**Kick-off: mobile manipulator for wafer pods**

Firms that automate chip factories want to stop pushing 300 mm wafer pods about on carts. They need a self-driving base with a six-axis arm, which carries four pods and sets them on the process tools. They will run it under their own fleet software and service it themselves, so battery and electronics must come out with the arm in place. Plan for 200 a year.

**Pods.** 361 mm deep, 402 wide over the handles, 323 high, up to 10 kg (100 N). They rest on SEMI E57 pins. The top flange is 140 mm square and 6 thick, 25 above the lid. No pod may drop if power fails.

**Handling.** The arm carries 12 kg including its gripper, on an ISO 9409-1-50-4-M6 tool face. Load ports have their datum 900 mm above the floor. The pod's centre there is up to 1,000 mm beyond the vehicle's side.

**Vehicle.**
- Body within 1,200 x 850 mm over everything that sticks out, arm excepted.
- Turns round in a 1.5 m aisle, arm folded.
- 300 kg at most without pods, for the raised floor.
- 1 m/s, rolling over 5 mm steps between tiles.
- Eight hours on its own 48 V battery. Existing docks have two contacts 60 mm apart, 47 mm above the floor.

**Surroundings.** Clean, dry rooms with air flowing down, and people in the same aisles. ISO 3691-4 and ISO 10218 apply, with a stop button on every side. Arm joints closed to IP54.

**Money.** Build cost up to 45,000 dollars, and no more than 60,000 dollars of tooling in all.

**Means.** We have a general machine shop with sheet-metal, welding and assembly bays. Regular suppliers offer mouldings, extrusions, forgings, pressings, every kind of casting, composites, printed parts, gears, electronics and coatings.

**Design reasoning**

## A pod at arm's length

The arm's worst job is a full pod on a level fork. With the arm in the vehicle's middle and a bumper 341 mm to the side, the port's pod sits 1,341 mm from the arm's axis. The fork holds it 240 mm ahead of the tool face, and that face is 117 mm from the wrist's axis. So the wrist must reach 984 mm. Links of 613 and 572 mm reach 1,185, which leaves room for parking errors.

I size the joints for the full stretch. The pod alone gives 10 x 9.81 x 1.54 = 151 N m at the shoulder, and the arm's own weight brings that to about 304. The elbow sees about 145 N m and wrist 1 up to 44.

## Two pods over two, with the arm between

A pod with its guides needs about 415 mm. Two abreast take 830 and, with two 16 mm bumpers, 862, which is over the 850 limit. Four in line take 1,660 against 1,200. So the pods stand two high, in a bay at each end.

The arm could stand at one end, with both bays beside it. Then the far pods would lie about 720 mm lengthwise from its axis instead of 307. In the middle, the two bays are also the same set of parts turned half round, which halves the number of different skirts, walls and shelves. A tower 218 mm wide carries the arm at 1,092 mm. The upper nest is offset to one side and the lower to the other, and the fork enters both from the vehicle's end.

## Turning in the aisle and keeping grip

Drive wheels near one end would swing the far corner through a circle of about 2 m. Two driven wheels at mid-length with four castors turn the body within 1.23 m.

Six wheels on a rigid frame would lose grip at a tile step, so each driven wheel hangs on a sprung rocker. It rises 7 mm and drops 9.4. The spring and the drive's own weight press each tyre down with 395 N. A 1 m/s² stop with four full pods takes 300 kg x 1 = 300 N, a friction of 300/790 = 0.38. The rocker's pivot is 215 mm from the axle and only 56 above the floor, so just 56/215 = 0.26 of the tyre's driving force turns into lift. In the worse direction that takes 39 N off each tyre and raises the friction to 150/356 = 0.42.

What presses on the drive wheels is lost to the castors. With a full pod on the fork they keep about 1,900 N and, swivelled inward, stand 263 mm from the middle lengthwise and 220 sideways. I estimate that one lifts at 495 and 415 N m. The stretched arm in a safety stop asks 405 and 330. Braking the wheels adds 270 N at the centre of gravity, so driving must be locked while the arm is out, which isn't in the model yet.

## Three sizes of joint

All six joints share one build: frameless motor, strain wave reducer with crossed roller bearing, and hollow shaft. A geared motor beside each joint would be simpler, but leaves the cables outside. Here they run through the shafts.

| | Reducer average / peak | Motor through gear | Brake slips at |
|---|---|---|---|
| Base, shoulder | 281 / 433 N m | 4.3 x 101 x 0.7 = 304 | 404 |
| Elbow | 140 / 204 | 2.4 x 101 x 0.7 = 170 | 192 |
| Wrists | 51 / 70 | 0.7 x 101 x 0.7 = 49 | 61 |

At full stretch, shoulder and elbow exceed the reducer's average rating by 8 and 4 %. At the brief's reach, some 16 kg comes 0.2 m closer to the shoulder: 16 x 9.81 x 0.2 = 31 N m less, so 273. The elbow falls to about 134 there, but meets its 145 whenever the forearm passes level. The rating limits the mean over a work cycle. That mean, and the shoulder motor's heat at its full 304, have yet to be worked out; if too high, they need a larger reducer or motor.

The brake is a sprung pin that drops between the spokes of a star. The star slips on a friction ring, above the holding load and below the reducer's peak. Rings for 354 and 172 N m would leave shoulder and elbow only 16 and 19 % before a loaded arm sinks onto someone. So theirs slip at 404 and 192 N m, a third over the load. Before release, their scatter must be tested against the reducers' peaks, which lie only 7 and 6 % higher.

## Links, castings and shell at this volume

The links are 6061 tube, 110 x 4 and 80 x 3 mm. At 304 N m the larger one sees 304,000/34,000 = 9 MPa. Turned adapters are bonded in, with a dowel in a slot to clock them.

Housings of six joints in four patterns make 200 to 400 castings a year of each. Die-casting tools for four patterns would use up the tooling money, and milling from solid wastes most of the block. So they are sand-cast in A356 round one core, and milled at three ends. Moulded body shells fail on tooling too. Most of the outside is 1.5 mm steel sheet, bent or rolled at the corners and powder-coated. Mould money goes only where it buys shape: joint caps, button cups and scanner dishes.

The chassis is a welded S235 tub under a 4 mm plate. The tower has four 40 mm square tubes. Four M8 bolts hold the foot by friction: 4 x 12.5 kN x 0.15 x 0.085 m = 640 N m, against a 433 N m peak. One dowel centres the foot and the other clocks it in a slot, so their spacing needn't match.

## Holding the pod

Two fingers go under the flange. They are 20 mm high and enter 2 mm below it, so 3 mm remains over the lid. The flange then drops 9 mm between upright walls. Each finger has a bolt that its spring shuts over the flange, so no power is needed to hold on. In the seat a finger is 16 x 11 mm and bends at 50 N x 71.5 mm / 323 mm³ = 11 MPa. The fork plate governs: at its screws, 100 N x 233 mm / 435 mm³ = 54 MPa, against 276 at yield.

By my sum the gripper weighs about 1.6 kg, so a full pod makes 11.6 kg. The nests are 6 mm aluminium plates with three domed pins each.

## Power and cables

A 48 V, 70 Ah battery gives 3,360 Wh, or 420 W over eight hours. Computers, sensors and lights take about 200 W of that. Lead-acid at about 35 Wh/kg would weigh 96 kg instead of 32 and put the robot over 300 kg.

The arm runs straight from 48 V within 615 W, so full torque and top speed don't come together. Two supply cores and a data pair pass from joint to joint. Stop buttons and bumpers bring wheels and arm to rest before the brakes drop and two contactors open. The scanners stop the robot but hold it under power. The end skirt is notched for the dock, with the bumper raised over it. A fan blows the tower's warm air down through the deck.

## Building and servicing

The chassis is welded and coated first, then takes wheels, power units and skirts. Deck, tower and battery follow, then walls and nests. Joints are built on the bench and coupled from the foot outward by radial screws under rubber bands.

With a lower nest unscrewed, the battery lifts out through a 312 x 248 mm hatch. The power units come out of the other hatch, those at its edges after their neighbours. The side covers open the tower, and a seam plate comes off to let a drive wheel out. The arm stays on throughout.

## Check against the brief

- **Pods, payload, tool face:** four pods and ISO face are met. The load is 11.6 of 12 kg, but stays open until the joints' mean torque and the shoulder motor's heat are known. The force sensor behind the face must also bear about 27 N m; to be tested.
- **Port reach:** met, about 1,200 mm beyond the side at the 900 mm datum, against 1,000.
- **Pod held without power:** latches and brakes are sprung; to be tested.
- **Size:** met, 1,084 x 731 of 1,200 x 850 mm, with side scanners and antenna.
- **Turning:** met; 1.23 m for the body, and about 1.36 of 1.5 m with the arm folded and its elbow out over one end.
- **Mass:** met, 260 of 300 kg.
- **Speed:** met, 1.25 m/s against 1.
- **5 mm steps:** wheel travel suffices. From standstill, two castors ask 1,080 N x 0.48 = 520 N, a friction of 0.66, so it will probably slip; larger castors or stronger springs are needed, then a test.
- **Eight hours:** the energy allows about 220 W for motion, brakes and losses; to be tested on a real duty.
- **Dock contacts:** met, 60 mm apart, 47 high.
- **Service access:** met for battery, power units and tower. The floor camera, the precharge unit and the sensors behind the band lie partly or wholly under the deck, and must be reached sideways through the hatches; to be tested.
- **Stop buttons:** met, six, on all four sides.
- **Fleet software, clean room:** neither is shown. The interface and the room's class must be asked of the buyer, and particles measured.
- **Both standards, IP54:** ISO 10218 is missed, since one person can't move base, shoulder and elbow without power; ISO 3691-4 still needs the driving lock; the rest to be tested.
- **Cost and tooling:** not costed; parts and moulds still need quotes. Repeated halves, bent sheet, sand castings and few moulds serve them.

Weak spots remain. The antenna and the side scanners stand outside the bumper line; the antenna must be turned inboard, the scanners guarded. At a lower pod the camera's light clears the upper nest by only 3.5 mm, so the arm's error there must be worked out. The arm has no hand release, so without power a joint must be forced round against its slip ring. With the shoulder's ring at 404 N m, lifting the stretched arm and its pod off someone takes (404 + 304)/0.613 = 1,155 N at the elbow, far too much, and still 304/0.613 = 496 N with the brake released. The elbow joint takes (192 + 145)/0.572 = 589 N at the wrist. Before release, base, shoulder and elbow need a hand drive that one person can wind from outside, and that doesn't let the arm fall. Where it takes hold of the rotor shaft, among brake, board and encoder rings, and how it passes the closed cap have still to be worked out, so the model doesn't have it. Dowels beside the pilots of the tool flange and the motor carriers may need fitting by hand.

design.py (build123d, millimetres) builds the pieces and their assembly, and ends with product, the parts list, where each made piece names the folder of its shop programs. Its other words: bodies: what moves as one, the first standing still; joins: how the copies of a body hold; joints: a tree, each at 0 in the pose drawn; stops: copies that meet at the end of a range; couples: gears, screws, belts and cables; rolls: how it runs on the floor; springs: their two ends; cables: drawn only; order: each copy with the way it comes from, and how far; show: about six seconds of the product at work; along: threaded on before the wire is fixed; carries: the load of its use; yearly: how many are made in a year; spec: the ratings, loads, sizes and flows of such a product; drives: what moves each axis; tools: tool points with their payload. Part 1 of 6:

FILE: design.py
"""Mobile manipulator for wafer pods: a six-axis arm on a cabinet with four nests, on a laser-guided base."""

import math
from collections import defaultdict
from functools import cache
from itertools import count
from types import SimpleNamespace

from build123d import *


# ---------------------------------------------------------------- screws
PITCH = {2.5: 0.45, 3: 0.5, 4: 0.7, 5: 0.8, 6: 1.0, 8: 1.25, 10: 1.5, 12: 1.0}  # M12 is the sensors' fine thread
CLEAR = {3: 3.4, 4: 4.5, 5: 5.5, 6: 6.6, 8: 9.0, 10: 11.0}
CAP_HEAD = {3: 5.5, 4: 7.0, 5: 8.5, 6: 10.0, 8: 13.0}
BUTTON_HEAD = {3: 5.7, 4: 7.6, 5: 9.5, 6: 10.5, 8: 14.0}
SUNK_HEAD = 2.24  # a countersunk head, in diameters
SINK = 0.3  # countersunk heads lie this far under the face
CLINCH = {3: (4.2, 6.3, 1.5), 4: (5.4, 7.9, 2), 5: (6.4, 8.7, 2)}  # self-clinching nuts: hole, body, height
GROMMETS = {16: (12, 21), 25: (19, 31), 40: (32, 47)}  # by hole: bore, flange

# ---------------------------------------------------------------- body; it repeats, turned half round about z
HALF_L, HALF_W, CORNER_R = 526, 325, 50
SKIN = 1.5  # skirts, side covers and tower walls
SKIRT_Z, WAIST_Z, BAND_Z, DECK_Z = 32, 191, 246, 317
SKIRT_SEAM_X, BAND_SEAM_X, SKIRT_GAP = 42, -153, 0.4
NOTCH_W, NOTCH_Z = 180, 60  # for the charger's tongue
KEY_PANEL_Y = 108  # its seams
SEAM_STRIP, SEAM_STRIP_Z = (36, 104), 128
BUMPER_Z, BUMPER_H, BUMPER_OUT = 30, 20, 16
SKIRT_SCREW_Z = (90, 129)
CORNER_WINDOW = (34, 60, 143)  # width, height, z: shows the scanner's display
BASE_STOP = (219, 126)  # y, z
KEY_Y, KEY_Z, KEY_D = 60, 160, 22  # on and resume keys
LIGHT_IN, LIGHT_T, LIGHT_R, LIGHT_CUT = 46, 3, 27, 88  # the light strip's inset, wall, corner radius and cut corner
LIGHT_SCREW_Z = 216
BAND_T, DECK_T = 2, 5
RANGE_SLOT, RANGE_Z = (14, 32), 274
RANGE_X, RANGE_MID_X, RANGE_Y, FLOOR_SENSOR_Y = 407, 65, 196, 243
FLOOR_SENSOR_TILT = 18  # its beam meets the floor 1.05 m ahead of the castor, and the vehicle stops in 0.92 m
SIDE_WINDOW, SIDE_WINDOW_Z = (68, 22), 266
DEPTH_WINDOW, DEPTH_Z = (130, 29), 286
SCANNER_AT, SCANNER_NECK, SCANNER_HEAD = (473, -272), 70, 85

# ---------------------------------------------------------------- chassis and running gear
TUB_L, TUB_W, TUB_T, TUB_Z = 900, 310, 5, 30
FLOOR_Z = TUB_Z + TUB_T
WAIST_T, WAIST_OPENING = 4, (876, 276)
UNDER_WAIST = WAIST_Z - WAIST_T
BULKHEAD_T = 5
POST_D, POST_Y, POST_X = 25, 153, (80, 400)
TAB_W, TAB_T, SKIRT_TAB_H, LIGHT_TAB_H, TENON = 30, 4, 108, 40, 8
WAIST_LOOM_D, PILLAR_LOOM_D, WALL_LOOM_D = 25, 16, 16
CASTOR_X, CASTOR_Y = 288, 245
CASTOR_D, CASTOR_W, CASTOR_H, CASTOR_TRAIL, CASTOR_HOLES = 100, 32, 125, 25, (60, 52)
BRACKET_W, BRACKET_L, BRACKET_PLATE, BRACKET_R = 110, 140, 6, 8
WHEEL_D, WHEEL_W, WHEEL_WEB, WHEEL_PCD = 160, 45, 6, 46
AXLE_Z = WHEEL_D / 2
# a low, far pivot turns only 0.26 of the tyre's force into lift; on the battery's side, it holds the heavy end down in a stop
PIVOT_X, PIVOT_Z = -215, 56
SHAFT_D, BUSH_D, BUSH_L, BUSH_FLANGE, BORE_LEAD = 25, 32, 12, 1.5, 0.5
CHEEK, CHEEK_Y, PIVOT_HEAD, PIVOT_GRIP = (70, 45, 6), 137, (30, 3), 0.03  # the pin's inner seat, on the tub's floor
ROCKER_T, ROCKER_EYE, ROCKER_HUB, ROCKER_TAIL = 25, 104, 52, 106  # the tail's upper z
ROCKER_Y = TUB_W / 2 + 0.3 + BUSH_FLANGE + ROCKER_T / 2
CLIP_Y, CLIP_T, CLIP_GROOVE = ROCKER_Y + ROCKER_T / 2 + BUSH_FLANGE + 0.2, 1.2, 23.9
DRIVE_PILOT, DRIVE_PCD, DRIVE_FLANGE, DRIVE_OUT = 74, 88, 8, 40  # the hub's face stands DRIVE_OUT outside the rocker
RELEASE_LUG = (-150, 35)  # on the brake: from the rocker's outer face, and above the axle
SEAM_PLATE_W, SEAM_PLATE_T, SEAM_PLATE_LIP = 110, 4, 28
# 395 N on the wheel, and 250 at full droop. The castors keep 1900 N, and so hold 495 N m toward the battery and 415 sideways;
# the stretched arm asks 405 and 330 in a stop with a full pod
SPRING_X, SPRING_D, SPRING_WIRE, SPRING_COILS, SPRING_FREE, SPRING_L = 120, 26, 3, 10.5, 90, 57
SPRING_FLANGE, SPRING_SPIGOT, SPRING_STUB, SPRING_BORE = 3, (19.6, 6), (20, 4), 17.5  # of its seats; the lower one swings round the guide
SPRING_Z = ROCKER_TAIL + SPRING_FLANGE
GUIDE_D, GUIDE_L, GUIDE_HEAD, GUIDE_HOLE = 12, 120, 18, 16.5
STOP_WASHER, BUFFER_BORE, BUFFER_T = (13, 24, 2.5), 11.6, 4  # on the guide's head; the buffer grips the shank
BUFFER_Z = UNDER_WAIST - GUIDE_L + STOP_WASHER[2] + BUFFER_T
ROCKER_LIFT = 7  # at the wheel, to the stop
# the wheel drops 9.4, and so keeps its grip with one pair of castors on a 10 mm step or a 5 % ramp
ROCKER_RANGE = (-2.5, math.degrees(math.asin(ROCKER_LIFT / -PIVOT_X)))
HATCH_X, HATCH_Y = (116, 428), (-135, 113)  # under each lower nest: the battery lifts out of one, the power units out of the other
EAR, EAR_T = 8, 3  # the electrical units' screws stand this far outside their cases
BATTERY = SimpleNamespace(size=(280, 240, 270), at=(-sum(HATCH_X) / 2, -sum(HATCH_Y) / 2), m=5, across=200)
BATTERY_WELL, BATTERY_PLUG, PLUG_IN = (100, 90, 55), (64, 47, 21), 15  # the plug lies in a well in its top, where a hand reaches it through the hatch
HANDLE_POCKET, HANDLE_Y, HANDLE_D = (115, 56, 45), 84, 14
WHEEL_DRIVER = SimpleNamespace(size=(120, 90, 120), at=(235, -85), m=5, across=0)
CONVERTER = SimpleNamespace(size=(120, 56, 110), at=(235, 0), m=5, across=0)
NAVIGATOR = SimpleNamespace(size=(120, 90, 130), at=(235, 85), m=5, across=0)
CONTACTOR = SimpleNamespace(size=(60, 48, 70), at=(370, -105), m=5, across=0)
SECOND_CONTACTOR = SimpleNamespace(**{**vars(CONTACTOR), "at": (370, -45)})
ISOLATOR = SimpleNamespace(size=(60, 84, 90), at=(370, 25), m=5, across=0)
INERTIAL_UNIT = SimpleNamespace(size=(50, 44, 24), at=(370, 100), m=5, across=0)
FLOOR_CAMERA = SimpleNamespace(size=(44, 50, 55), at=(82, 0), m=5, across=0)
PRECHARGE = SimpleNamespace(size=(40, 48, 40), at=(120, -85), m=5, across=0)
FLOOR_UNITS = (BATTERY, WHEEL_DRIVER, CONVERTER, NAVIGATOR, CONTACTOR, SECOND_CONTACTOR, ISOLATOR, INERTIAL_UNIT, FLOOR_CAMERA, PRECHARGE)
CHARGE_BLOCK, CHARGE_Z, CHARGE_SCREW_Y, CHARGE_FLANGE = (66, 164, 22), 47, 68, 10
CHARGE_PLUG = (48, 16, 30)  # the hand charger's, in the notch at the other end: width, height, depth

# ---------------------------------------------------------------- cabinet
TOWER_X, ROOF_Z, ROOF_BEVEL, ARM_Z = 109, 1089, 14, 1092
NEST_Z, NEST_T, NEST_Y = 800, 6, 101  # NEST_Z: underside of the upper nests
NEST_X, NEST_HALF, NEST_R = (TOWER_X + 1, HALF_L - SKIN), HALF_W - SKIN - NEST_Y, CORNER_R - SKIN
PILLAR_X, PILLAR_Y, PILLAR_T, LIP = 420, 123, 2, 24
SHELF_X, SHELF_Y, SHELF_H, SHELF_T = 470, -112, 46, 2
STOP_Z, PILLAR_STOP_Y = 587, 223
CUP, CUP_R, CUP_DEPTH, CUP_WALL, CUP_RIM, STOP_HOLE = 70, 14, 32, 2.5, 13, 22.3
LIDAR_Z, DISH_D, DISH_DEPTH = 942, 104, 16
SCREEN, SCREEN_AT, SCREEN_TILT, SCREEN_SUNK = (154, 100), (-261, 623), 8, 3  # it leans back in a pocket
STUD, STUD_OUT, SCREEN_RIM, SCREEN_FLANGE = (3, 10), 8, 12, (22, 2)  # flush studs round the cut-outs
SCREEN_GLASS, SCREEN_DEPTH, SCREEN_EAR_Z, SCREEN_SCREW_Y, BEZEL_WALL, BEZEL_BOSS = 3, 30, -8, 28, 3, 9
INSERT = (4, 8)  # brass, set into the bezel with heat: thread, length
TIE_Y, WALL_TIE_Z, SHELF_TIE_AT = 308, {-1: (742, 1055), 1: (636, 832, 1055)}, ((140, 764), (243, 764))  # screws of the cable ties' mounts
TIE_MOUNT, TIE_THREAD = (10, 10), 5.5  # diameter, height
COVER_SCREW_Z, NEST_EDGE_THREAD = (347, 685, 1022), (3, 8)
SERVICE_D, SERVICE_Z, SERVICE_DEPTH = 70, 358, 4  # the round covers at the tower's foot
SPEAKER_D, SPEAKER_Z = 56, 709
ANTENNA_AT = (-92, -294)
BAY_SENSOR_AT = (268, 715)  # y, z
GUIDE_H, GUIDE_LEG, GUIDE_T, GUIDE_BEVEL, GUIDE_BORE, DOOR_GUIDE = 20, 62, 35, 5, 9, (62, 27)
# kinematic coupling SEMI E57, primary pins; its datum plane lies over the nest's sensors
POD_DATUM, PIN_D, PIN_STUB, PINS_AT = 4, 12, 8, ((-80, -115), (-80, 115), (120, 0))
PIN_H = POD_DATUM + 13
POD_X, POD_W, POD_H, POD_FOOT, POD_DOOR = (125, 486), 358, 298, POD_DATUM + 2, 35
POD_FLANGE, POD_FLANGE_T, POD_NECK, POD_FLANGE_Z = 140, 6, 96, 323
POD_MID = 307
# tower frame and what it carries
TUBE, TUBE_WALL, FRAME_Y, FRAME_PLATE = 40, 4, 90, 10
FRAME_X = TOWER_X - SKIN - TUBE / 2
ARM_PLATE_T, ARM_PLATE_Y, FOOT_PLATE_Y = 20, 130, 175
HEAD_Z = ARM_Z - ARM_PLATE_T - FRAME_PLATE
PANEL_T, PANEL_W, PANEL_Z = 4, 190, (352, 1032)
WALL_SCREW_Z, SHELF_SCREW_Z = (357, 1032), 774
READER, READER_Z = (136, 34), 764  # width, height
LOOM_Y, LOOM_D, PANEL_LOOM_Z = 132, 40, 970
VENT, VENT_AT, VENT_PITCH, VENTS = (100, 4), (200, 900), 9, 10  # the fan's inlets, behind the upper pods
FAN, FAN_H, FAN_HOLES, FAN_AT = 80, 25, 71.5, (66, -268)  # behind the screen cover; it blows down through the deck
ARM_CONTROLLER = SimpleNamespace(size=(414, 168, 104), at=(582, 0), m=4, across=100)  # at: z, x on the panel
VISION_COMPUTER = SimpleNamespace(size=(184, 160, 70), at=(467, 0), m=4, across=100)
SAFETY_CONTROLLER = SimpleNamespace(size=(164, 140, 90), at=(715, 0), m=4, across=100)
ROUTER = SimpleNamespace(size=(60, 120, 36), at=(865, 0), m=4, across=0)
PANEL_UNITS = (ARM_CONTROLLER, VISION_COMPUTER, SAFETY_CONTROLLER, ROUTER)
SWITCH_BOX = SimpleNamespace(size=(50, 48, 66), at=(268, 0), m=4, across=38)  # main switch and the wheels' brake release, behind the round covers
KNOB_D, KNOB_L, KNOB_STEM = 28, 20, 8

EMERGENCY_STOP_D = 22  # threaded body in the hole
EMERGENCY_STOP_COLLAR = 29.5  # collar diameter
EMERGENCY_STOP_COLLAR_H = 11  # collar height
EMERGENCY_STOP_HEAD = 40  # mushroom head diameter
EMERGENCY_STOP_HEAD_H = 19  # head height
EMERGENCY_STOP_RISE = 39  # head's top above the panel
EMERGENCY_STOP_TRAVEL = 5  # travel to the latch
EMERGENCY_STOP_PANEL = 2  # panel thickness that it is drawn for
EMERGENCY_STOP_MAX_PANEL = 5  # thickest panel
EMERGENCY_STOP_NUT = 29  # fixing ring diameter
EMERGENCY_STOP_NUT_H = 6  # fixing ring height
EMERGENCY_STOP_DEEP = 47  # depth behind the panel's front
EMERGENCY_STOP_BLOCK_W = 10  # width of one contact block
EMERGENCY_STOP_BLOCK_L = 38  # length of the contact blocks
EMERGENCY_STOP_BLOCKS = 2  # contact blocks side by side
EMERGENCY_STOP_SCREW = 5.5  # head of a terminal screw, turned from behind

# ---------------------------------------------------------------- arm
SHOULDER_H, UPPER_ARM, FOREARM, WRIST_OFFSET, TOOL_OFFSET = 181, 613, 572, 135, 117
SLEW, UPPER_ARM_ANGLE, FOREARM_ANGLE, WRIST_ANGLE, TOOL_YAW, TOOL_ROLL = 2.5, 160, 54, 95, -5, 18
COLLAR, FRONT = 1.5, 2  # from a socket's face: the output flange's collar, and the next housing's face
REBATE, BAND_RUBBER, BAND_STRETCH = 1, 2, 0.5  # a seam band is this much smaller than its seat, on the radius
GASKET, GASKET_FREE = 1, 1.5  # the foam is squeezed by a third
FIT, SLIP, BOND, GRIP = 0.02, 0.06, 0.03, 0.01  # on the radius: play of a pilot, of a coupling and of a bonded seat; a bearing's interference
CAM_GRIP, TUBE_BOND, FLOAT = 0.02, 0.15, 0.01  # on the radius: the wave generator's interference; the bond line in a drawn tube; a floating bearing's play
# inside the joints
GEAR_SCREWS, OUTPUT_SCREWS = 12, 16  # as the reducers are drilled
OUTPUT_RING_T, SET_SCREW, SET_SCREW_ANGLE, DOG = 5, (2.5, 6), 160, (1.5, 0.9)  # the dog point enters the cable tube's index slot
CAP_WALL, CAP_DRAFT, CAP_TILT, CAP_BOSS, CAP_BORE, CAP_FLOOR = 2.5, 1.5, 6, 10, 7, 2.5
BEARING_W, BALL_D, PLATE_T, POST_H, BOARD_T, RING_T, RING_LIP, RING_GAP = 7, 3.5, 3, 13, 1.6, 3, 0.4, 1.5
MOTOR_RING_SET, OUTPUT_RING_SET = 0.4, 1  # each encoder ring slides this far either way, and is set to its gap by a gauge
POST_AF, POST_STUD, POST_RELIEF, POST_PILOT, PILOT_HOLE = 6, 5, (2.2, 1.1), (4.4, 1.4), 4.5  # two of the posts centre the board
STAR_T, STAR_RIM, STAR_SPOKE, STAR_ROOT, CLUTCH_T = 4, 2, 3, 1.5, 0.75  # the star and its slip ring lie between a spacer and a circlip
SOLENOID_ANGLE, BRIDGE_ANGLE, LEAD_ANGLE = 120, 228, 280
SOLENOID, SOLENOID_EARS, SOLENOID_EAR_T = (18, 14, 10), 21, 2
BRAKE_PIN, PIN_GUIDE, PIN_OUT, PIN_CLEAR, PIN_STROKE = 5, 6, 1, 0.5, 4  # it is home in 4 ms; at top speed the gap between two spokes is open for 5 to 8
TIP_RELIEF = (6, 1)  # in the carrier, under the solenoid's screws
CARRIER_BACK, GREASE_WALL_T, SHAFT_SEAL_W, WAVE_PRESS = 3, 1.5, 7, 0.3
SEAL_RELIEF = (2, 0.3)  # the grinding wheel's run-out behind the rotor shaft's hardened seal land: width, depth
O_RING_CORD, O_RING_GROOVE = 1, (1.5, 0.75)  # between carrier and grease wall: width, depth
SEAL_Z, SEAL_LIP, SEAL_SHOULDER = FRONT + 0.5, 1.5, 1  # the output seal's face; its lip lies this far before the shoulder that it is pressed to
CABLE_BUSH_L, CABLE_BUSH_T, CABLE_BUSH_SLIT, TUBE_BUSH_L = 6, 1, 1.5, 5
CLOCK_PIN, CLOCK_PIN_Z, CLOCK_PIN_OUT, CLOCK_NOTCH = (4, 8), -4.5, 3, (4.04, 7)  # a pin in each spigot, a notch in each socket
DOWEL = (3, 8)  # clocks a motor carrier in its housing, a brake plate on its carrier, and an adapter in its tube
DOWEL_SLIP, DOWEL_SLOT = 3.1, (3.04, 4.5)  # in the brake plate; in the tube, along it
# bullet plugs, mated with their upright board sockets
POWER_PLUG = SimpleNamespace(size=(5.2, 10.2, 17), poles=2, pitch=5, hole=1.8, amps=15)
MOTOR_PLUG = SimpleNamespace(size=(5.3, 12, 16), poles=3, pitch=3.5, hole=1.8, amps=15)
HEAVY_PLUG = SimpleNamespace(size=(8.2, 20.5, 24), poles=3, pitch=6, hole=3.1, amps=30)
POWER_CORE, BUS_PAIR = 2.2, 2.5  # diameters


def joint_size(**sizes):
    """One size of joint. z runs from the socket that its output enters toward the cap, x toward the neck."""
    j = SimpleNamespace(**sizes)
    j.spigot = 2 * j.m + 4
    j.seal_end = j.out + j.pilot
    j.seal_bore, j.seal_floor = j.gear + 2 * SEAL_SHOULDER, SEAL_Z + j.seal_w
    j.wave_z = j.out - BEARING_W - j.wave[1]
    j.ring_z = j.out + j.teeth - 1  # the output bearing's outer ring
    j.flex_z = j.ring_z + j.ring_w
    j.wall_z = j.flex_z + j.flex_t
    j.carrier_z = j.wall_z + GREASE_WALL_T
    j.seat_z = j.wall_z + j.m + 1
    j.shaft_seal_z = j.carrier_z - SHAFT_SEAL_W
    j.stack_z = j.carrier_z + 1 + j.winding
    j.collar_z = j.stack_z - 2  # the rotor shaft's, at the end of its seal land
    j.bearing_z = j.stack_z + j.stack + j.rear
    j.plate_z = j.bearing_z + BEARING_W
    j.post_z = j.plate_z + PLATE_T
    j.star_z = j.post_z + 2.5
    j.star_bore = j.journal + 2 * CLUTCH_T
    j.clip_z = j.star_z + STAR_T
    j.board_z = j.post_z + POST_H
    j.board_top = j.board_z + BOARD_T
    j.boss_z = j.board_top + j.top_post
    j.shaft_end = j.board_z - RING_GAP - RING_LIP - MOTOR_RING_SET
    j.encoder_z = j.board_top + RING_GAP  # the output encoder ring's face
    j.tube_z = (1 - j.spigot, j.encoder_z + OUTPUT_RING_T)
    j.cam_z = (j.out + 2, j.out + j.teeth - 1)
    j.plate_r = j.r - j.wall - 1.5
    j.slope = math.degrees(math.atan((j.rim[1] - j.rim[0]) / (2 * j.r)))
    return j


# what stands on the rotor shaft; wave: thickness, working height; clip: groove, thickness, lug
LARGE_SHAFT = dict(journal=30, bearing=42, wave=(0.5, 2), shaft_seal=(35, 47), clip=(28.6, 1.5, 5), star=58, magnet=44, shaft_bore=23, tube=22, tube_bore=19, tube_bush=25)
SMALL_SHAFT = dict(journal=20, bearing=32, wave=(0.4, 1.6), shaft_seal=(25, 35), clip=(19, 1.2, 4), star=35, magnet=34, shaft_bore=16, tube=15, tube_bore=12, tube_bush=17)
LARGE = joint_size(
    r=75.5, axis=79, neck=97, top=174, rim=(13, 53), edge=13, waist=3, taper=82, blend=4, posts=6,
    wall=4.5, socket=69.5, m=5, n=8, sunk_l=16, out=5, pilot=5, web=2, pocket=57.5, seal=128, seal_w=5, o_ring=120, out_l=16,
    gear=142, gear_pcd=132, gear_l=45, spline=113, out_pcd=100, pitch_d=81, teeth=17, ring_w=24, ring_bore=118, flex_t=3, seat_r=61, seat_h=14,
    stator=115, stack=25, winding=6.5, gap_d=87, rotor_bore=72, carrier=119, rear=13, hub=86, plate_pcd=70, **LARGE_SHAFT,
    post_r=62, top_post=32, window=22, lead=(49.5, 25, 12), core=2.8, plug=HEAVY_PLUG, plug_r=(36, 58), plug_angle=44)
MEDIUM = joint_size(
    r=60, axis=63, neck=74, top=134, rim=(9, 40), edge=9, waist=2, taper=58, blend=5, posts=3,
    wall=5, socket=54.5, m=4, n=8, sunk_l=12, out=5, pilot=5, web=2, pocket=44.5, seal=100, seal_w=5, o_ring=90, out_l=14,
    gear=110, gear_pcd=102, gear_l=40, spline=86, out_pcd=77, pitch_d=63, teeth=14, ring_w=20, ring_bore=92, flex_t=3, seat_r=46.5, seat_h=12,
    stator=85, stack=23, winding=5.5, gap_d=63, rotor_bore=51, carrier=90, rear=2.5, hub=61, plate_pcd=52, **LARGE_SHAFT,
    post_r=48, top_post=18, window=20, lead=(36, 15, 10), core=2.2, plug=MOTOR_PLUG, plug_r=(33, 44), plug_angle=32)
SMALL = joint_size(
    r=44, axis=54, neck=66, top=112, rim=(9, 34), edge=8, waist=2, taper=55, blend=6, posts=3,
    wall=4, socket=39, m=3, n=6, sunk_l=10, out=4, pilot=4, web=1, pocket=31, seal=72, seal_w=4, o_ring=64, out_l=10,
    gear=80, gear_pcd=74, gear_l=30, spline=62, out_pcd=54, pitch_d=43, teeth=11, ring_w=16, ring_bore=66, flex_t=2, seat_r=33.5, seat_h=9,
    stator=60, stack=14, winding=4, gap_d=43, rotor_bore=33, carrier=64, rear=2, hub=43, plate_pcd=38, **SMALL_SHAFT,
    post_r=34, top_post=18, window=16, lead=(25, 17, 6), core=1.6, plug=MOTOR_PLUG, plug_r=(22, 30), plug_angle=34)
LONG_NECK = WRIST_OFFSET - SMALL.axis  # wrist 2
ELBOW_LEG, ELBOW_BEND = 74, 60.5
UPPER_TUBE, FORE_TUBE = (110, 4), (80, 3)  # diameter, wall
TUBE_LAP = 30  # bonded length
BLEND_LAND = 6  # between a flare's blend and the tube
SHOULDER_ADAPTER = SimpleNamespace(joint=LARGE, tube=UPPER_TUBE, collar=5, flare=30, blend=8, side=-1)  # side: of its dowel, on top of the link
ELBOW_ADAPTER = SimpleNamespace(joint=MEDIUM, tube=UPPER_TUBE, collar=3, flare=8, blend=0, side=1)
FOREARM_ADAPTER = SimpleNamespace(joint=MEDIUM, tube=FORE_TUBE, collar=5, flare=26, blend=8, side=1)
WRIST_ADAPTER = SimpleNamespace(joint=SMALL, tube=FORE_TUBE, collar=3, flare=6, blend=0, side=1)
UPPER_SPAN, FORE_SPAN = UPPER_ARM - LARGE.neck - MEDIUM.neck, FOREARM - ELBOW_LEG - SMALL.neck  # socket to socket
UPPER_TUBE_L = UPPER_SPAN - SHOULDER_ADAPTER.flare - ELBOW_ADAPTER.flare
FORE_TUBE_L = FORE_SPAN - FOREARM_ADAPTER.flare - WRIST_ADAPTER.flare
FOOT_D, FOOT_PCD, FOOT_RIM, FOOT_SEAT, FOOT_POCKET, FOOT_BORE = 190, 170, 10, 14, 20, 134
FOOT_SLOT = (10, 8.04, 10)  # length, width, depth; one dowel centres the foot in a hole, the other clocks it in this radial slot
FOOT_H = SHOULDER_H - LARGE.axis
TOOL_L = TOOL_OFFSET - SMALL.axis
TOOL_BODY_L, TOOL_WALL, SENSOR_D, SENSOR_L, SENSOR_PCD, TOOL_STEP = 36, 6, 81, 12, (40, 73), 7
FACE_D, FACE_PCD, FACE_PILOT, FACE_DOWEL = 63, 50, 31.5, 6  # ISO 9409-1-50-4-M6
TOOL_SOCKET_Z = 21

# ---------------------------------------------------------------- gripper: x along the tool axis from the flange, z up
BRACKET_T, GRIP_BRACKET_W, BRACKET_TOP = 14, 64, 34
MOUNT_X, BRACKET_STEP = 5, 9  # the bracket is thin above this step, so that the ring light clears the upper nest when the fork is in a lower pod
FORK_Z, FORK_T = -58, 6  # the plate's top
FORK_OUTLINE = ((-12, 51), (59, 84), (131, 82), (158, 75))  # x, half width
FORK_EYES = ((62, 58, 12), (60, 42, 6))  # x, y, diameter
FINGER_X, FINGER_Y, FINGER_W, FINGER_TOP = (114, 318), 64, 16, -44
PAD, PAD_X, PAD_Z = (26, 22, 25), (176, 268), -61
SEAT_X, SEAT_L, SEAT_DEPTH, SEAT_LEAD = 240, 143, 9, 3  # the pod's flange drops in between two upright walls
SEAT_SENSOR, SEAT_SENSOR_X, SIDE_SCREW_PITCH = (27, 12, 13), 240.5, 19  # its top lies under the guides' slopes
# a latch's solenoid lies along each finger; its spring shuts a bolt over the seated flange. Pulled back, the bolt too lies outside the slopes
LATCH_X, LATCH_FOOT, LATCH_CASE, LATCH_BACK = 208, 36, (14, 24, 12), 7  # the bolt's case
BOLT_D, BOLT_OUT, BOLT_STROKE, BOLT_GAP = 6, 2, 12, 0.5
BOLT_Z = FINGER_TOP - SEAT_DEPTH + POD_FLANGE_T + BOLT_GAP + BOLT_D / 2
PEG, PEG_AT = (5, 32), (149, 42)
HOOD_X, HOOD_W, HOOD_TOP, HOOD_SLOPE, HOOD_L = (38, 146), 46, (32, 1), 16, 126  # the feet's x, and where the top starts
LIGHT_RING, LIGHT_RING_Z = (110, 58, 10), 66  # outside, bore, length
MOUNT_T, CAMERA = 4, (42, 29)
SIZES = {"Large": LARGE, "Medium": MEDIUM, "Small": SMALL}
ADAPTERS = {"Shoulder": SHOULDER_ADAPTER, "Elbow": ELBOW_ADAPTER, "Forearm": FOREARM_ADAPTER, "Wrist": WRIST_ADAPTER}


# ---------------------------------------------------------------- shapes that many pieces use
ON_Z = (Align.CENTER, Align.CENTER, Align.MIN)
HALF_TURN = (Rot(0, 0, 0), Rot(0, 0, 180))
UPSIDE_DOWN = Rot(180, 0, 0)


def facing(at, way, x=None):
    """A place whose z points that way: out of the face, for a hole and for its screw."""
    return Plane(at, x_dir=x, z_dir=way).location


def lifted(places, by):
    return [p * Pos(0, 0, by) for p in places]


def behind(places, by):
    """On the far face of sheet, looking away from it."""
    return [p * UPSIDE_DOWN for p in lifted(places, -by)]


def circle_of(pcd, angles, z=0, down=False):
    return [Rot(0, 0, a) * Pos(pcd / 2, 0, z) * (UPSIDE_DOWN if down else Pos()) for a in angles]


def evenly(n):
    return [(k + 0.5) * 360 / n for k in range(n)]


def outline(points, plane=Plane.XY):
    return plane * Face(Wire.make_polygon(points))


def half_section(points):
    """The (r, z) outline of a round piece, to be revolved about z."""
    return outline(points, Plane.XZ)


def annulus(bore, outside, z0, z1):
    return half_section([(bore / 2, z0), (outside / 2, z0), (outside / 2, z1), (bore / 2, z1)])


def folded(points, t, radii):
    """The section of bent sheet: it lies to the left of the corner points, and has these inside radii."""
    points = [Vector(p) for p in points]
    ways = [(b - a).normalized() for a, b in zip(points, points[1:])]
    left = [Vector(-w.Y, w.X) for w in ways]
    edges = [Edge.make_line(points[0], points[0] + left[0] * t), Edge.make_line(points[-1], points[-1] + left[-1] * t)]
    for side in (0, t):
        here = points[0] + left[0] * side
        for k, r in enumerate(radii):
            sense = math.copysign(1, ways[k].cross(ways[k + 1]).Z)
            reach = r + t if sense > 0 else r
            centre = points[k + 1] - ways[k] * reach * math.tan(math.radians(ways[k].get_angle(ways[k + 1])) / 2) + left[k] * sense * reach
            arc = [centre - n.normalized() * sense * (reach - sense * side) for n in (left[k], left[k] + left[k + 1], left[k + 1])]
            edges += [Edge.make_line(here, arc[0]), Edge.make_three_point_arc(*arc)]
            here = arc[2]
        edges.append(Edge.make_line(here, points[-1] + left[-1] * side))
    return Face(Wire.combine(edges)[0])


def cut_holes(places, points):
    with Locations(*places):
        add(Solid.revolve(half_section(points), 360, Axis.Z), mode=Mode.SUBTRACT)


def drilled(places, d, depth):
    cut_holes(places, [(0, 0.01), (d / 2, 0.01), (d / 2, -depth), (0, -depth)])


def countersunk(places, m, depth):
    top, r = SUNK_HEAD * m / 2 + SINK, CLEAR[m] / 2
    cut_holes(places, [(0, 0.5), (top + 0.5, 0.5), (r, r - top), (r, -depth), (0, -depth)])


def tapped_blind(places, m, depth):
    core, floor = (m - PITCH[m]) / 2, depth + 3 * PITCH[m]
    cut_holes(places, [(0, 0.01), (m / 2, 0.01), (m / 2, -depth), (core, -depth), (core, -floor), (0, -floor - 0.6 * core)])


def block(x, y, z, mode=Mode.ADD):
    """A box between these limits."""
    with Locations((sum(x) / 2, sum(y) / 2, sum(z) / 2)):
        Box(abs(x[1] - x[0]), abs(y[1] - y[0]), abs(z[1] - z[0]), mode=mode)


def rounded(place, w, h, r):
    """A rounded rectangle on the xy plane of a place; a slot or a circle where r is half a side."""
    with BuildSketch(mode=Mode.PRIVATE) as shape:
        if w == h == 2 * r:
            Circle(r)
        elif min(w, h) == 2 * r:
            SlotOverall(max(w, h), min(w, h), rotation=90 * (h > w))
        else:
            RectangleRounded(w, h, r)
    return place * shape.sketch.face()


def window(place, w, h, r, depth=6):
    extrude(rounded(place, w, h, r), amount=depth, both=True, mode=Mode.SUBTRACT)


def ring(bore, outside, z0, z1):
    with BuildPart(mode=Mode.PRIVATE) as piece:
        revolve(annulus(bore, outside, z0, z1), Axis.Z)
    return piece.part


# ---------------------------------------------------------------- places on the body
def on_side(x, z, side=-1):
    return facing((x, side * HALF_W, z), (0, side, 0), (-side, 0, 0))


def on_end(y, z, end=1):
    return facing((end * HALF_L, y, z), (end, 0, 0), (0, end, 0))


def ear_holes(unit):
    return [Pos(s * (unit.size[0] / 2 + EAR), y, EAR_T) for s in (-1, 1) for y in sorted({-unit.across / 2, unit.across / 2})]


def on_floor(unit):
    return Pos(*unit.at, FLOOR_Z)


def on_panel(unit):
    return Pos(*unit.at, PANEL_T)


SKIRT_TABS, SEAM_SCREW_X = [on_side(406, 0), on_end(-200, 0), on_side(406, 0, 1)], (0, 82)  # of the front skirt
SKIRT_SCREWS = [tab * Pos(0, z, 0) for tab in (*SKIRT_TABS, on_side(SEAM_SCREW_X[1], 0), on_side(SEAM_SCREW_X[0], 0, 1)) for z in SKIRT_SCREW_Z]
SEAM_PLATE_SCREWS = [Pos(x, SKIN + SEAM_PLATE_LIP - 9 - HALF_W, WAIST_Z) for x in SEAM_SCREW_X]
BUMPER_LEADS = [on_end(y, z + BUMPER_H / 2) for y, z in ((-80, NOTCH_Z), (-125, BUMPER_Z), (80, NOTCH_Z), (125, BUMPER_Z), (145, BUMPER_Z))]
SEAM_STRIPS = [on_end(s * KEY_PANEL_Y, SEAM_STRIP_Z) * Rot(0, 0, 90 - 90 * s) for s in (-1, 1)]
STRIP_STUDS = [Pos(-SEAM_STRIP[0] / 4, y, 0) for y in (-40, 40)]
WAIST_LOOMS = [Pos(370, y, WAIST_Z) for y in (-205, 205)]
LIGHT_X, LIGHT_Y = HALF_L - LIGHT_IN, HALF_W - LIGHT_IN
LIGHT_SCREWS = lifted([on_side(200, LIGHT_SCREW_Z), on_side(-200, LIGHT_SCREW_Z), on_end(0, LIGHT_SCREW_Z, -1)], -LIGHT_IN)
SCANNER_PLACE = Pos(*SCANNER_AT, UNDER_WAIST) * Rot(0, 0, -45)  # x points out at the corner
SCANNER_SCREWS = [Pos(-40, y, 0) for y in (-30, 30)]
DECK_POSTS = [Pos(sx * x, sy * POST_Y, 0) for x in POST_X for sx in (-1, 1) for sy in (-1, 1)]
TOWER_POSTS, CORNER_POSTS = DECK_POSTS[:4], DECK_POSTS[4:]
CASTOR_SCREWS = [Pos(sx * CASTOR_HOLES[0] / 2, sy * CASTOR_HOLES[1] / 2, 0) * UPSIDE_DOWN for sx in (-1, 1) for sy in (-1, 1)]
DEPTH_SCREWS = [Pos(y, DECK_Z - DECK_T - DEPTH_Z, -16) * Rot(-90, 0, 0) for y in (-40, 40)]
NEST_SCREWS = [Pos(x, y, NEST_T) for x, y in ((160, -160), (430, -160), (160, -50), (PILLAR_X + 17, 120))]
NEST_PINS = [Pos(POD_MID + x, y, NEST_T) for x, y in PINS_AT]
NEST_SENSOR, TAG_HEAD = Pos(POD_MID, -80, NEST_T), Pos(445, -50, NEST_T)
NEST_EDGE_SCREWS = [facing((x, NEST_HALF, NEST_T / 2), (0, 1, 0)) for x in (118, 465)] + [facing((NEST_X[1], y, NEST_T / 2), (1, 0, 0)) for y in (34, 164)]
CORNER_GUIDES = [Pos(NEST_X[1], NEST_HALF, NEST_T), Pos(NEST_X[1], -NEST_HALF, NEST_T) * Rot(0, 0, -90)]
DOOR_GUIDES = [Pos(NEST_X[0] + 3 + DOOR_GUIDE[0] / 2, s * (NEST_HALF - DOOR_GUIDE[1] / 2), NEST_T) * Rot(0, 0, 90 - 90 * s) for s in (1, -1)]
CORNER_GUIDE_SCREWS = [Pos(-15, -48, 0), Pos(-48, -15, 0)]
DOOR_GUIDE_SCREWS = [Pos(x, 3, 0) for x in (-18, 18)]
GUIDE_SCREWS = [g * s for g in CORNER_GUIDES for s in CORNER_GUIDE_SCREWS] + [g * s for g in DOOR_GUIDES for s in DOOR_GUIDE_SCREWS]
LOWER_NEST, UPPER_NEST = Pos(0, -NEST_Y, DECK_Z), Pos(0, NEST_Y, NEST_Z)
PILLAR_FEET = [Pos(PILLAR_X + 17, y, DECK_Z) for y in (175, 275)]
PILLAR_LOOM = Pos(480, PILLAR_STOP_Y, DECK_Z)
WALL_SCREWS = [facing((TOWER_X, y, z), (1, 0, 0)) for y in (-FRAME_Y, FRAME_Y) for z in WALL_SCREW_Z]
SHELF_SCREWS = [facing((TOWER_X, y, SHELF_SCREW_Z), (1, 0, 0)) for y in (-FRAME_Y, FRAME_Y)]
SHELF_TIES = [facing((x, PILLAR_Y, SHELF_SCREW_Z), (0, -1, 0)) for x in (PILLAR_X + 15, PILLAR_X + 33)]
READER_SCREWS = [facing((SHELF_X, y, READER_Z + 4), (-1, 0, 0)) for y in (-45, 45)]
SHELF_LOOM = facing((TOWER_X, 0, SHELF_SCREW_Z), (1, 0, 0))
SCREEN_LOOM = facing((TOWER_X, 275, 490), (1, 0, 0))
BAY_SENSOR = facing((TOWER_X, *BAY_SENSOR_AT), (1, 0, 0), (0, 1, 0))
# the side cover at +y, to the open bay's wall, the closed bay's wall and the pillar
OPEN_EDGE_SCREWS, CLOSED_EDGE_SCREWS = ([on_side(s * (TOWER_X - 14), z, 1) for z in COVER_SCREW_Z] for s in (-1, 1))
PILLAR_SCREWS = [p for z in COVER_SCREW_Z[:2] for p in (on_side(PILLAR_X + 14, z, 1), on_end(PILLAR_Y + 14, z))]
COVER_TOP_SCREWS = [UPPER_NEST * p for p in lifted(NEST_EDGE_SCREWS, SKIN)]
COVER_STOPS = [on_side(0, STOP_Z, 1), on_end(PILLAR_STOP_Y, STOP_Z)]
CUP_STUDS = circle_of((CUP - 2 * CUP_R) * math.sqrt(2) + 2 * (CUP_R + STUD_OUT), evenly(4))
DISH_STUDS = circle_of(DISH_D + 2 * STUD_OUT, (90, 210, 330))
SCREEN_STUDS = [Pos(sx * (SCREEN[0] / 2 + SCREEN_RIM + 5), sy * SCREEN[1] / 2, 0) for sx in (-1, 1) for sy in (-1, 1)]
SCREEN_FACE = Pos(0, 0.5 - SCREEN[1] / 2, -SCREEN_SUNK) * Rot(-SCREEN_TILT, 0, 0) * Pos(0, SCREEN[1] / 2, 0)  # of the glass, from the cut-out
SCREEN_SCREWS = [Pos(p.position.X, math.copysign(SCREEN_SCREW_Y, p.position.Y), SCREEN_EAR_Z - SCREEN_GLASS) * UPSIDE_DOWN for p in SCREEN_STUDS]
WALL_MOUNTS = [facing((TOWER_X, s * TIE_Y, z), (1, 0, 0)) for s, heights in WALL_TIE_Z.items() for z in heights]
SHELF_MOUNTS = [facing((x, SHELF_Y, z), (0, -1, 0)) for x, z in SHELF_TIE_AT]
MAIN_SWITCH, BRAKE_RELEASE = (Rot(0, 0, a) * Pos(*SWITCH_BOX.at, DECK_Z) for a in (-90, 90))
SWITCH_FACE = facing((SWITCH_BOX.size[0] / 2, 0, SERVICE_Z - DECK_Z), (1, 0, 0), (0, 1, 0))
SWITCH_SCREWS = [place * p for place in (MAIN_SWITCH, BRAKE_RELEASE) for p in lifted(ear_holes(SWITCH_BOX), -EAR_T)]
BATTERY_SOCKET = facing((BATTERY.size[0] / 2 - BATTERY_WELL[0] - PLUG_IN, 0, BATTERY.size[2] - 38), (1, 0, 0), (0, 1, 0))
WALL_LIP_SCREWS = CLOSED_EDGE_SCREWS + [HALF_TURN[1] * p for p in OPEN_EDGE_SCREWS]
COVER_SCREWS = OPEN_EDGE_SCREWS + CLOSED_EDGE_SCREWS + PILLAR_SCREWS
ARM_PLATE_SCREWS = [Pos(x, y, 0) for x in (-45, 45) for y in (-114, 114)]
FOOT_BOLTS, FOOT_DOWELS = circle_of(FOOT_PCD, evenly(4)), circle_of(FOOT_PCD, (0, 180))
FAN_PLACE = Pos(*FAN_AT, DECK_Z)
FAN_SCREWS = [Pos(sx * FAN_HOLES / 2, sy * FAN_HOLES / 2, 0) for sx in (-1, 1) for sy in (-1, 1)]
LOOMS = [Pos(0, s * LOOM_Y, 0) for s in (-1, 1)]


# ---------------------------------------------------------------- places on the arm
def socket_of(j, neck=None):
    """The socket in a housing's neck; z points out of it."""
    return Pos(neck or j.neck, 0, j.axis) * Rot(0, 90, 0)


def radial_screws(j, r):
    return [Rot(0, 0, a) * Pos(r, 0, -j.spigot / 2) * Rot(0, 90, 0) for a in evenly(j.n)]


def gear_screws(j, z):
    return circle_of(j.gear_pcd, evenly(GEAR_SCREWS), z, down=True)


def output_screws(j, z):
    return circle_of(j.out_pcd, evenly(OUTPUT_SCREWS), z, down=True)


def posts(j, z):
    return circle_of(2 * j.post_r, evenly(j.posts), z)


def pilot_posts(j, z):
    return posts(j, z)[::math.ceil(j.posts / 2)]


def plain_posts(j, z):
    return [p for k, p in enumerate(posts(j, z)) if k % math.ceil(j.posts / 2)]


def plate_screws(j, z):
    return circle_of(j.plate_pcd, evenly(3), z)


def plate_dowels(j, z):
    return circle_of(j.plate_pcd, (30, 210), z)


def clock_pin(j):
    """In a spigot's side, between two screws."""
    return facing((j.socket, 0, CLOCK_PIN_Z), (1, 0, 0))


def carrier_dowel(j, z):
    return circle_of(j.gear_pcd, [180], z, down=True)


def adapter_dowel(a, below=0):
    """In the tube's outside, in the middle of the bonded length."""
    return facing((0, a.side * (a.tube[0] / 2 - below), a.flare + TUBE_LAP / 2), (0, a.side, 0), (0, 0, 1))


def set_screw_place(j, r, angle=SET_SCREW_ANGLE):
    """In the output encoder's ring; the driver passes between two standoffs."""
    return Rot(0, 0, angle) * facing((r, 0, j.encoder_z + OUTPUT_RING_T / 2), (1, 0, 0), (0, 0, 1))


def solenoid_place(j):
    return Rot(0, 0, SOLENOID_ANGLE) * Pos(j.star / 2 + PIN_CLEAR + PIN_OUT, 0, j.post_z)


def solenoid_holes(j, z):
    return lifted([solenoid_place(j) * p for p in SOLENOID_SCREWS], z - j.post_z)


def brake_lead_hole(j):
    """In the board's top face, over the solenoid."""
    return solenoid_place(j) * Pos(SOLENOID[0] - 6, 0, POST_H + BOARD_T)


def brake_plug(j):
    return brake_lead_hole(j) * Pos(0, -9, 0)


def lead_window(j, z=0):
    return Rot(0, 0, LEAD_ANGLE) * Pos(j.lead[0], 0, z)


def motor_plug(j):
    """On top of the board, like every plug, and outside the encoder ring."""
    return Rot(0, 0, BRIDGE_ANGLE) * Pos((j.magnet + j.plug.size[0]) / 2 + 1.5, 0, j.board_top)


def board_plugs(j):
    """Power and data, where the leads from the hollow shaft and those from the neck end."""
    return circle_of(2 * j.plug_r[0], (90, 315), j.board_top), circle_of(2 * j.plug_r[1], (j.plug_angle, -j.plug_angle), j.board_top)


def poles(plug, place):
    return [place * Pos(0, (k - (plug.poles - 1) / 2) * plug.pitch, 0) for k in range(plug.poles)]


def rim_plane(j, lift=0):
    """The slanted joint between a housing and its cap."""
    return Plane(Pos(0, 0, j.top - sum(j.rim) / 2 + lift) * Rot(0, -j.slope, 0))


SOLENOID_SCREWS = [Pos(SOLENOID[0] / 2, s * SOLENOID_EARS / 2, 0) for s in (-1, 1)]
FACE_SCREWS, FACE_PIN = circle_of(FACE_PCD, evenly(4)), Pos(-FACE_PCD / 2, 0, 0)
BODY_SENSOR_SCREWS = circle_of(SENSOR_PCD[0], evenly(4), down=True)
FLANGE_SENSOR_SCREWS = circle_of(SENSOR_PCD[1], evenly(6))
TOOL_SOCKET = facing((0, SMALL.r - 1, TOOL_SOCKET_Z), (0, 1, 0))
FACE_IN_GRIPPER = facing((0, 0, 0), (1, 0, 0), (0, 0, -1))
FORK_SCREWS = [Pos(BRACKET_T / 2, y, FORK_Z) * UPSIDE_DOWN for y in (-24, -8, 8, 24)]
FINGER_SCREWS = [Pos(x, 0, FORK_Z) * UPSIDE_DOWN for x in (124, 148)]
MOUNT_SCREWS = [facing((MOUNT_X, y, BRACKET_TOP - 7), (1, 0, 0)) for y in (-6, 6)]
LOW_FACE_SCREWS = [FACE_IN_GRIPPER * p for p in lifted(FACE_SCREWS[::3], BRACKET_T)]
HIGH_FACE_SCREWS = [FACE_IN_GRIPPER * p for p in lifted(FACE_SCREWS[1:3], MOUNT_X)]
HOOD_SCREWS = [Pos(x, s * (HOOD_W / 2 + 8), FORK_Z) for x in (HOOD_X[0] + 8, HOOD_X[1] - 8) for s in (-1, 1)]
MODULE_SCREWS = [Pos(x, 0, FORK_Z) for x in (50, 124)]
SIDE_SCREW_Z, SIDE_SCREWS = -57.5, (-SIDE_SCREW_PITCH / 2, SIDE_SCREW_PITCH / 2)

PEGS = [Pos(PEG_AT[0], s * PEG_AT[1], FORK_Z) for s in (-1, 1)]
BOLT_PLACE = facing((0, LATCH_BACK, BOLT_Z - SIDE_SCREW_Z), (0, -1, 0))  # in the latch's face


# ---------------------------------------------------------------- arm: made pieces
def cut_socket(j, place):
    """The bore for an output flange or adapter, the seam band's rebate, the radial screws' holes and the clocking pin's notch."""
    floor = -j.spigot - 1
    cut_holes([place], [(0, floor), (j.socket, floor), (j.socket, -0.5), (j.socket + 0.5, 0), (j.r - REBATE, 0), (j.r - REBATE, -j.spigot),
                        (j.r + 5, -j.spigot), (j.r + 5, 40), (0, 40)])
    countersunk([place * p for p in radial_screws(j, j.r - REBATE)], j.m, j.r - j.socket + 1)
    cut_clock_notch(j, place)


def cut_clock_notch(j, socket):
    with Locations(socket * Pos(j.socket, 0, 0)):
        Box(16, CLOCK_NOTCH[0], 2 * CLOCK_NOTCH[1], mode=Mode.SUBTRACT)


def housing_skin(j, neck, extra=20):
    """Barrel and neck with the blend between them, running on past the machined ends."""
    with BuildPart(mode=Mode.PRIVATE) as skin:
        with Locations((0, 0, -extra)):
            Cylinder(j.r, j.top + 2 * extra, align=ON_Z, rotation=(0, 0, 180))
        revolve(half_section([(0, j.axis), (0, j.axis + j.r - j.waist), (j.taper, j.axis + j.r), (neck + extra, j.axis + j.r), (neck + extra, j.axis)]),
                Axis((0, 0, j.axis), (1, 0, 0)))
        fillet(skin.edges().filter_by(GeomType.BSPLINE), j.blend)
    return skin.part


def housing_room(j, neck, stock=0.0, extra=20):
    """The hollow: gear bore, seat ring, motor room, the neck's pocket and the cable window between them."""
    bore, inside, seat = j.gear / 2 + FIT - stock, j.r - j.wall, j.seat_z - stock
    with BuildPart(mode=Mode.PRIVATE) as room:
        with Locations(socket_of(j, neck + extra)):
            Cylinder(j.socket - 1.5, neck + extra, align=(Align.CENTER, Align.CENTER, Align.MAX))
        Cylinder(j.r, j.top, align=ON_Z, rotation=(0, 0, 180), mode=Mode.SUBTRACT)
        fillet(room.edges().filter_by(GeomType.BSPLINE), 3)
        revolve(half_section([(0, -extra), (bore, -extra), *dict.fromkeys([(bore, seat - stock), (bore - stock, seat)]), (j.seat_r, seat), (j.seat_r, j.seat_z + j.seat_h), (inside - 1.5, j.seat_z + j.seat_h),
                              (inside, j.seat_z + j.seat_h + 1.5), (inside, j.top + extra), (0, j.top + extra)]), Axis.Z)
        extrude(rounded(facing((j.r - 12, 0, j.axis + 8), (1, 0, 0), (0, 1, 0)), j.window, 24, 7), amount=15)
    return room.part


@cache
def make_housing(size, neck=None):
    j = SIZES[size]
    neck, seal, bore = neck or j.neck, j.seal_bore / 2, j.gear / 2 + FIT
    with BuildPart() as housing:
        add(housing_skin(j, neck))
        add(housing_room(j, neck), mode=Mode.SUBTRACT)
        split(bisect_by=rim_plane(j, -GASKET), keep=Keep.BOTTOM)
        revolve(half_section([(0, -30), (j.r + 9, -30), (j.r + 9, FRONT), (seal + 0.5, FRONT), (seal, FRONT + 0.5), (seal, j.seal_floor),
                              (bore + 0.3, j.seal_floor), (bore - 0.3, j.seal_floor + 0.6), (0, j.seal_floor + 0.6)]), Axis.Z, mode=Mode.SUBTRACT)
        cut_socket(j, socket_of(j, neck))
        drilled(gear_screws(j, j.seat_z), j.m, j.seat_h + 1.5)
        drilled(carrier_dowel(j, j.seat_z), DOWEL[0], j.seat_h + 1.5)
    return housing.part


def elbow_body(r, extra=20):
    """A quarter bend with a straight leg along z and one along x."""
    end = ELBOW_LEG + extra
    with BuildPart(mode=Mode.PRIVATE) as body:
        with BuildLine(Plane.XZ):
            Line((0, end), (0, ELBOW_BEND))
            RadiusArc((0, ELBOW_BEND), (ELBOW_BEND, 0), -ELBOW_BEND)
            Line((ELBOW_BEND, 0), (end, 0))
        with BuildSketch(Plane.XY.offset(end)):
            Circle(r)
        sweep()
    return body.part


ELBOW_SOCKETS = (Pos(0, 0, ELBOW_LEG), Pos(ELBOW_LEG, 0, 0) * Rot(0, 90, 0))


def make_elbow():
    with BuildPart() as elbow:
        add(elbow_body(MEDIUM.r))
        add(elbow_body(MEDIUM.socket - 1.5), mode=Mode.SUBTRACT)
        for place in ELBOW_SOCKETS:
            cut_socket(MEDIUM, place)
    return elbow.part


def cap_dome(j, wall=0.0):
    """The cap's outside, or with a wall the room in it, running on below its rim. Its top falls away from the neck."""
    low = j.top - j.rim[1] - 10
    radius = lambda z: j.r + 1 - wall - (z - low - 10) * math.tan(math.radians(CAP_DRAFT))
    top = Plane(Pos(j.r, 0, j.top - wall) * Rot(0, -CAP_TILT, 0))
    with BuildPart(mode=Mode.PRIVATE) as dome:
        revolve(half_section([(0, low), (radius(low), low), (radius(j.top + 5), j.top + 5), (0, j.top + 5)]), Axis.Z)
        split(bisect_by=top, keep=Keep.BOTTOM)
        fillet(dome.edges().filter_by(GeomType.ELLIPSE), j.edge - wall)
    return dome.part


def cap_room(j):
    with BuildPart(mode=Mode.PRIVATE) as room:
        add(cap_dome(j, CAP_WALL))
        height = j.top - j.boss_z
        cut_holes(posts(j, j.boss_z), [(0, 0), (CAP_BOSS / 2, 0), (CAP_BOSS / 2 + height * 0.02, height), (0, height)])
        bosses = room.faces().filter_by(GeomType.CONE).sort_by(SortBy.AREA)[:j.posts]
        fillet(bosses.edges().filter_by(lambda e: e.geom_type in (GeomType.BSPLINE, GeomType.ELLIPSE)), 0.7)
    return room.part


def cap_screw_pocket(j):
    height = j.top - j.boss_z + 1
    with BuildPart(mode=Mode.PRIVATE) as pocket:
        revolve(half_section([(0, 0), (CLEAR[3] / 2, 0), (CLEAR[3] / 2, CAP_FLOOR), (CAP_BORE / 2, CAP_FLOOR), (CAP_BORE / 2 + height * 0.02, height), (0, height)]), Axis.Z)
        fillet(pocket.edges().filter_by(GeomType.CIRCLE).sort_by(SortBy.RADIUS)[-2], 0.7)
    return pocket.part


def cap_bosses(j):
    """Their ends; beside the neck, these reach below the rim."""
    return [place * Solid.make_cone(CAP_BOSS / 2, CAP_BOSS / 2 + 0.02 * CAP_BOSS, CAP_BOSS) for place in posts(j, j.boss_z) if rim_plane(j).to_local_coords(place.position).Z < 0]


def make_cap(size):
    j = SIZES[size]
    with BuildPart() as cap:
        add(cap_dome(j))
        add(cap_room(j), mode=Mode.SUBTRACT)
        split(bisect_by=rim_plane(j), keep=Keep.TOP)
        for boss in cap_bosses(j):
            add(boss)
        add([place * cap_screw_pocket(j) for place in posts(j, j.boss_z)], mode=Mode.SUBTRACT)
    return cap.part


def make_seam_band(size):
    """Drawn as it is cut, before it is stretched on."""
    j = SIZES[size]
    bore = 2 * (j.r - REBATE - BAND_STRETCH)
    with BuildPart() as band:
        revolve(annulus(bore, bore + 2 * BAND_RUBBER, -j.spigot, 0), Axis.Z)
    return band.part


def spigot_profile(j):
    r = j.socket - SLIP
    return [(r - 0.5, -j.spigot), (r, 0.5 - j.spigot), (r, 0)]


def output_flange_profile(j):
    """Outside, then inside, each with rising z."""
    pilot, seat, tube, floor = j.spline / 2 + FIT, j.bearing / 2 + FLOAT, j.tube / 2 + BOND, j.wave_z
    outside = [*spigot_profile(j), (j.r - REBATE, 0), (j.r - REBATE, COLLAR), (j.seal / 2, COLLAR), (j.seal / 2, j.seal_end - 1), (j.seal / 2 - 0.5, j.seal_end)]
    lip = j.tube_bore / 2
    inside = [(lip + 0.5, -j.spigot), (lip, 0.5 - j.spigot), (lip, j.tube_z[0]), (tube, j.tube_z[0]), (tube, floor - 0.5), (tube + 0.5, floor),
              (seat, floor), (seat, j.out - 0.5), (seat + 0.5, j.out), (pilot, j.out), (pilot, j.seal_end - 0.5), (pilot + 0.5, j.seal_end)]
    return outside, inside


def turned(profile):
    outside, inside = profile
    return half_section(outside + inside[::-1])


def spigot_holes(j):
    drilled(radial_screws(j, j.socket), j.m, j.socket - j.pocket + 1)
    drilled([clock_pin(j)], CLOCK_PIN[0], j.socket - j.pocket + 1)


def make_output_flange(size):
    j = SIZES[size]
    with BuildPart() as flange:
        revolve(turned(output_flange_profile(j)), Axis.Z)
        revolve(annulus(j.bearing + 6, 2 * j.pocket, -j.spigot, -j.web), Axis.Z, mode=Mode.SUBTRACT)  # room for the screw heads
        drilled(output_screws(j, -j.web), CLEAR[j.m], j.web + j.out)
        spigot_holes(j)
    return flange.part


def carrier_profile(j):
    """The stator's bore lies in front of a lip, and the fixed bearing's seat behind it."""
    flange, bore, seat, shoulder, lip = j.gear / 2 - FIT, j.stator / 2 + BOND, j.bearing / 2 - GRIP, j.stack_z + j.stack, j.bearing_z - 1
    outside = [(flange, j.carrier_z), (flange, j.seat_z - 0.5), (flange - 0.5, j.seat_z), (j.carrier / 2, j.seat_z), (j.carrier / 2, j.plate_z - 0.5), (j.carrier / 2 - 0.5, j.plate_z)]
    inside = [(bore + 0.5, j.carrier_z), (bore, j.carrier_z + 0.5), (bore, shoulder), (bore - 1.2, shoulder), (bore - 1.2, lip), (seat - 1.8, lip),
              (seat - 1.8, j.bearing_z), (seat, j.bearing_z), (seat, j.plate_z - 0.5), (seat + 0.5, j.plate_z)]
    return outside, inside


def winding_room(j):
    """Round the bearing's hub: bore, outside, mouth and floor."""
    return j.hub, j.stator + 2 * (BOND - 1.2), j.bearing_z - 1, j.plate_z - CARRIER_BACK


def make_motor_carrier(size):
    j = SIZES[size]
    _, length, width = j.lead
    with BuildPart() as carrier:
        revolve(turned(carrier_profile(j)), Axis.Z)
        revolve(annulus(*winding_room(j)), Axis.Z, mode=Mode.SUBTRACT)
        extrude(rounded(lead_window(j, j.plate_z), width, length, width / 2), amount=-CARRIER_BACK, mode=Mode.SUBTRACT)
        drilled(gear_screws(j, j.carrier_z), CLEAR[j.m], j.seat_z - j.carrier_z)
        drilled(carrier_dowel(j, j.carrier_z), DOWEL[0], j.seat_z - j.carrier_z)
        revolve(annulus(*(j.o_ring + O_RING_CORD + s * O_RING_GROOVE[0] for s in (-1, 1)), j.carrier_z, j.carrier_z + O_RING_GROOVE[1]), Axis.Z, mode=Mode.SUBTRACT)
        drilled(plate_screws(j, j.plate_z), 3, BEARING_W + 1)
        drilled(plate_dowels(j, j.plate_z), DOWEL[0], BEARING_W + 1)
        drilled(solenoid_holes(j, j.plate_z), *TIP_RELIEF)
    return carrier.part


def grease_wall_profile(j):
    """The gear's screws clamp its rim between flexspline and carrier; its hub holds the shaft seal inside the flexspline."""
    seal, rim, front, back = j.shaft_seal[1] / 2, j.gear / 2 - FIT, j.shaft_seal_z - 1, j.carrier_z
    outside = [(seal + 1.5, front), (seal + 2, front + 0.5), (seal + 2, j.wall_z), (rim, j.wall_z), (rim, back)]
    return outside, [(seal - 2, front), (seal - 2, j.shaft_seal_z), (seal, j.shaft_seal_z), (seal, back - 0.5), (seal + 0.5, back)]


def make_grease_wall(size):
    j = SIZES[size]
    with BuildPart() as wall:
        revolve(turned(grease_wall_profile(j)), Axis.Z)
        drilled(gear_screws(j, j.wall_z), CLEAR[j.m], GREASE_WALL_T)
    return wall.part


def rotor_shaft_profile(j):
    front, journal, cam, rotor, end = j.out - BEARING_W, j.journal / 2, j.journal / 2 + 1.5, j.rotor_bore / 2 - BOND, j.shaft_end
    seal, bore, bush = j.shaft_seal[0] / 2, j.shaft_bore / 2, j.tube_bush / 2
    outside = [(journal - 0.5, front), (journal, front + 0.5), (journal, j.out), (cam - 0.5, j.out), (cam + CAM_GRIP, j.out + 1), (cam + CAM_GRIP, j.cam_z[1]),
               (seal - 0.4, j.cam_z[1]), (seal, j.cam_z[1] + 1.5), (seal, j.collar_z), (rotor + 1.5, j.collar_z), (rotor + 1.5, j.stack_z),
               (rotor, j.stack_z), (rotor, j.stack_z + j.stack - 0.5), (rotor - 0.5, j.stack_z + j.stack), (cam, j.stack_z + j.stack), (cam, j.bearing_z),
               (journal, j.bearing_z), (journal, end - 0.3), (journal - 0.3, end)]
    return outside, [(bore, front), (bore, end - TUBE_BUSH_L), (bush, end - TUBE_BUSH_L), (bush, end)]


def star_clip_groove(j):
    """Diameter, start and width."""
    return j.clip[0], j.clip_z, round(j.clip[1] + 0.1, 1)


def seal_relief(j):
    """Diameter, start and width."""
    width, depth = SEAL_RELIEF
    return j.shaft_seal[0] - 2 * depth, j.collar_z - width, width


def make_rotor_shaft(size):
    j = SIZES[size]
    with BuildPart() as shaft:
        revolve(turned(rotor_shaft_profile(j)), Axis.Z)
        for d, z, width in (star_clip_groove(j), seal_relief(j)):
            revolve(annulus(d, j.shaft_seal[0] + 1, z, z + width), Axis.Z, mode=Mode.SUBTRACT)
    return shaft.part
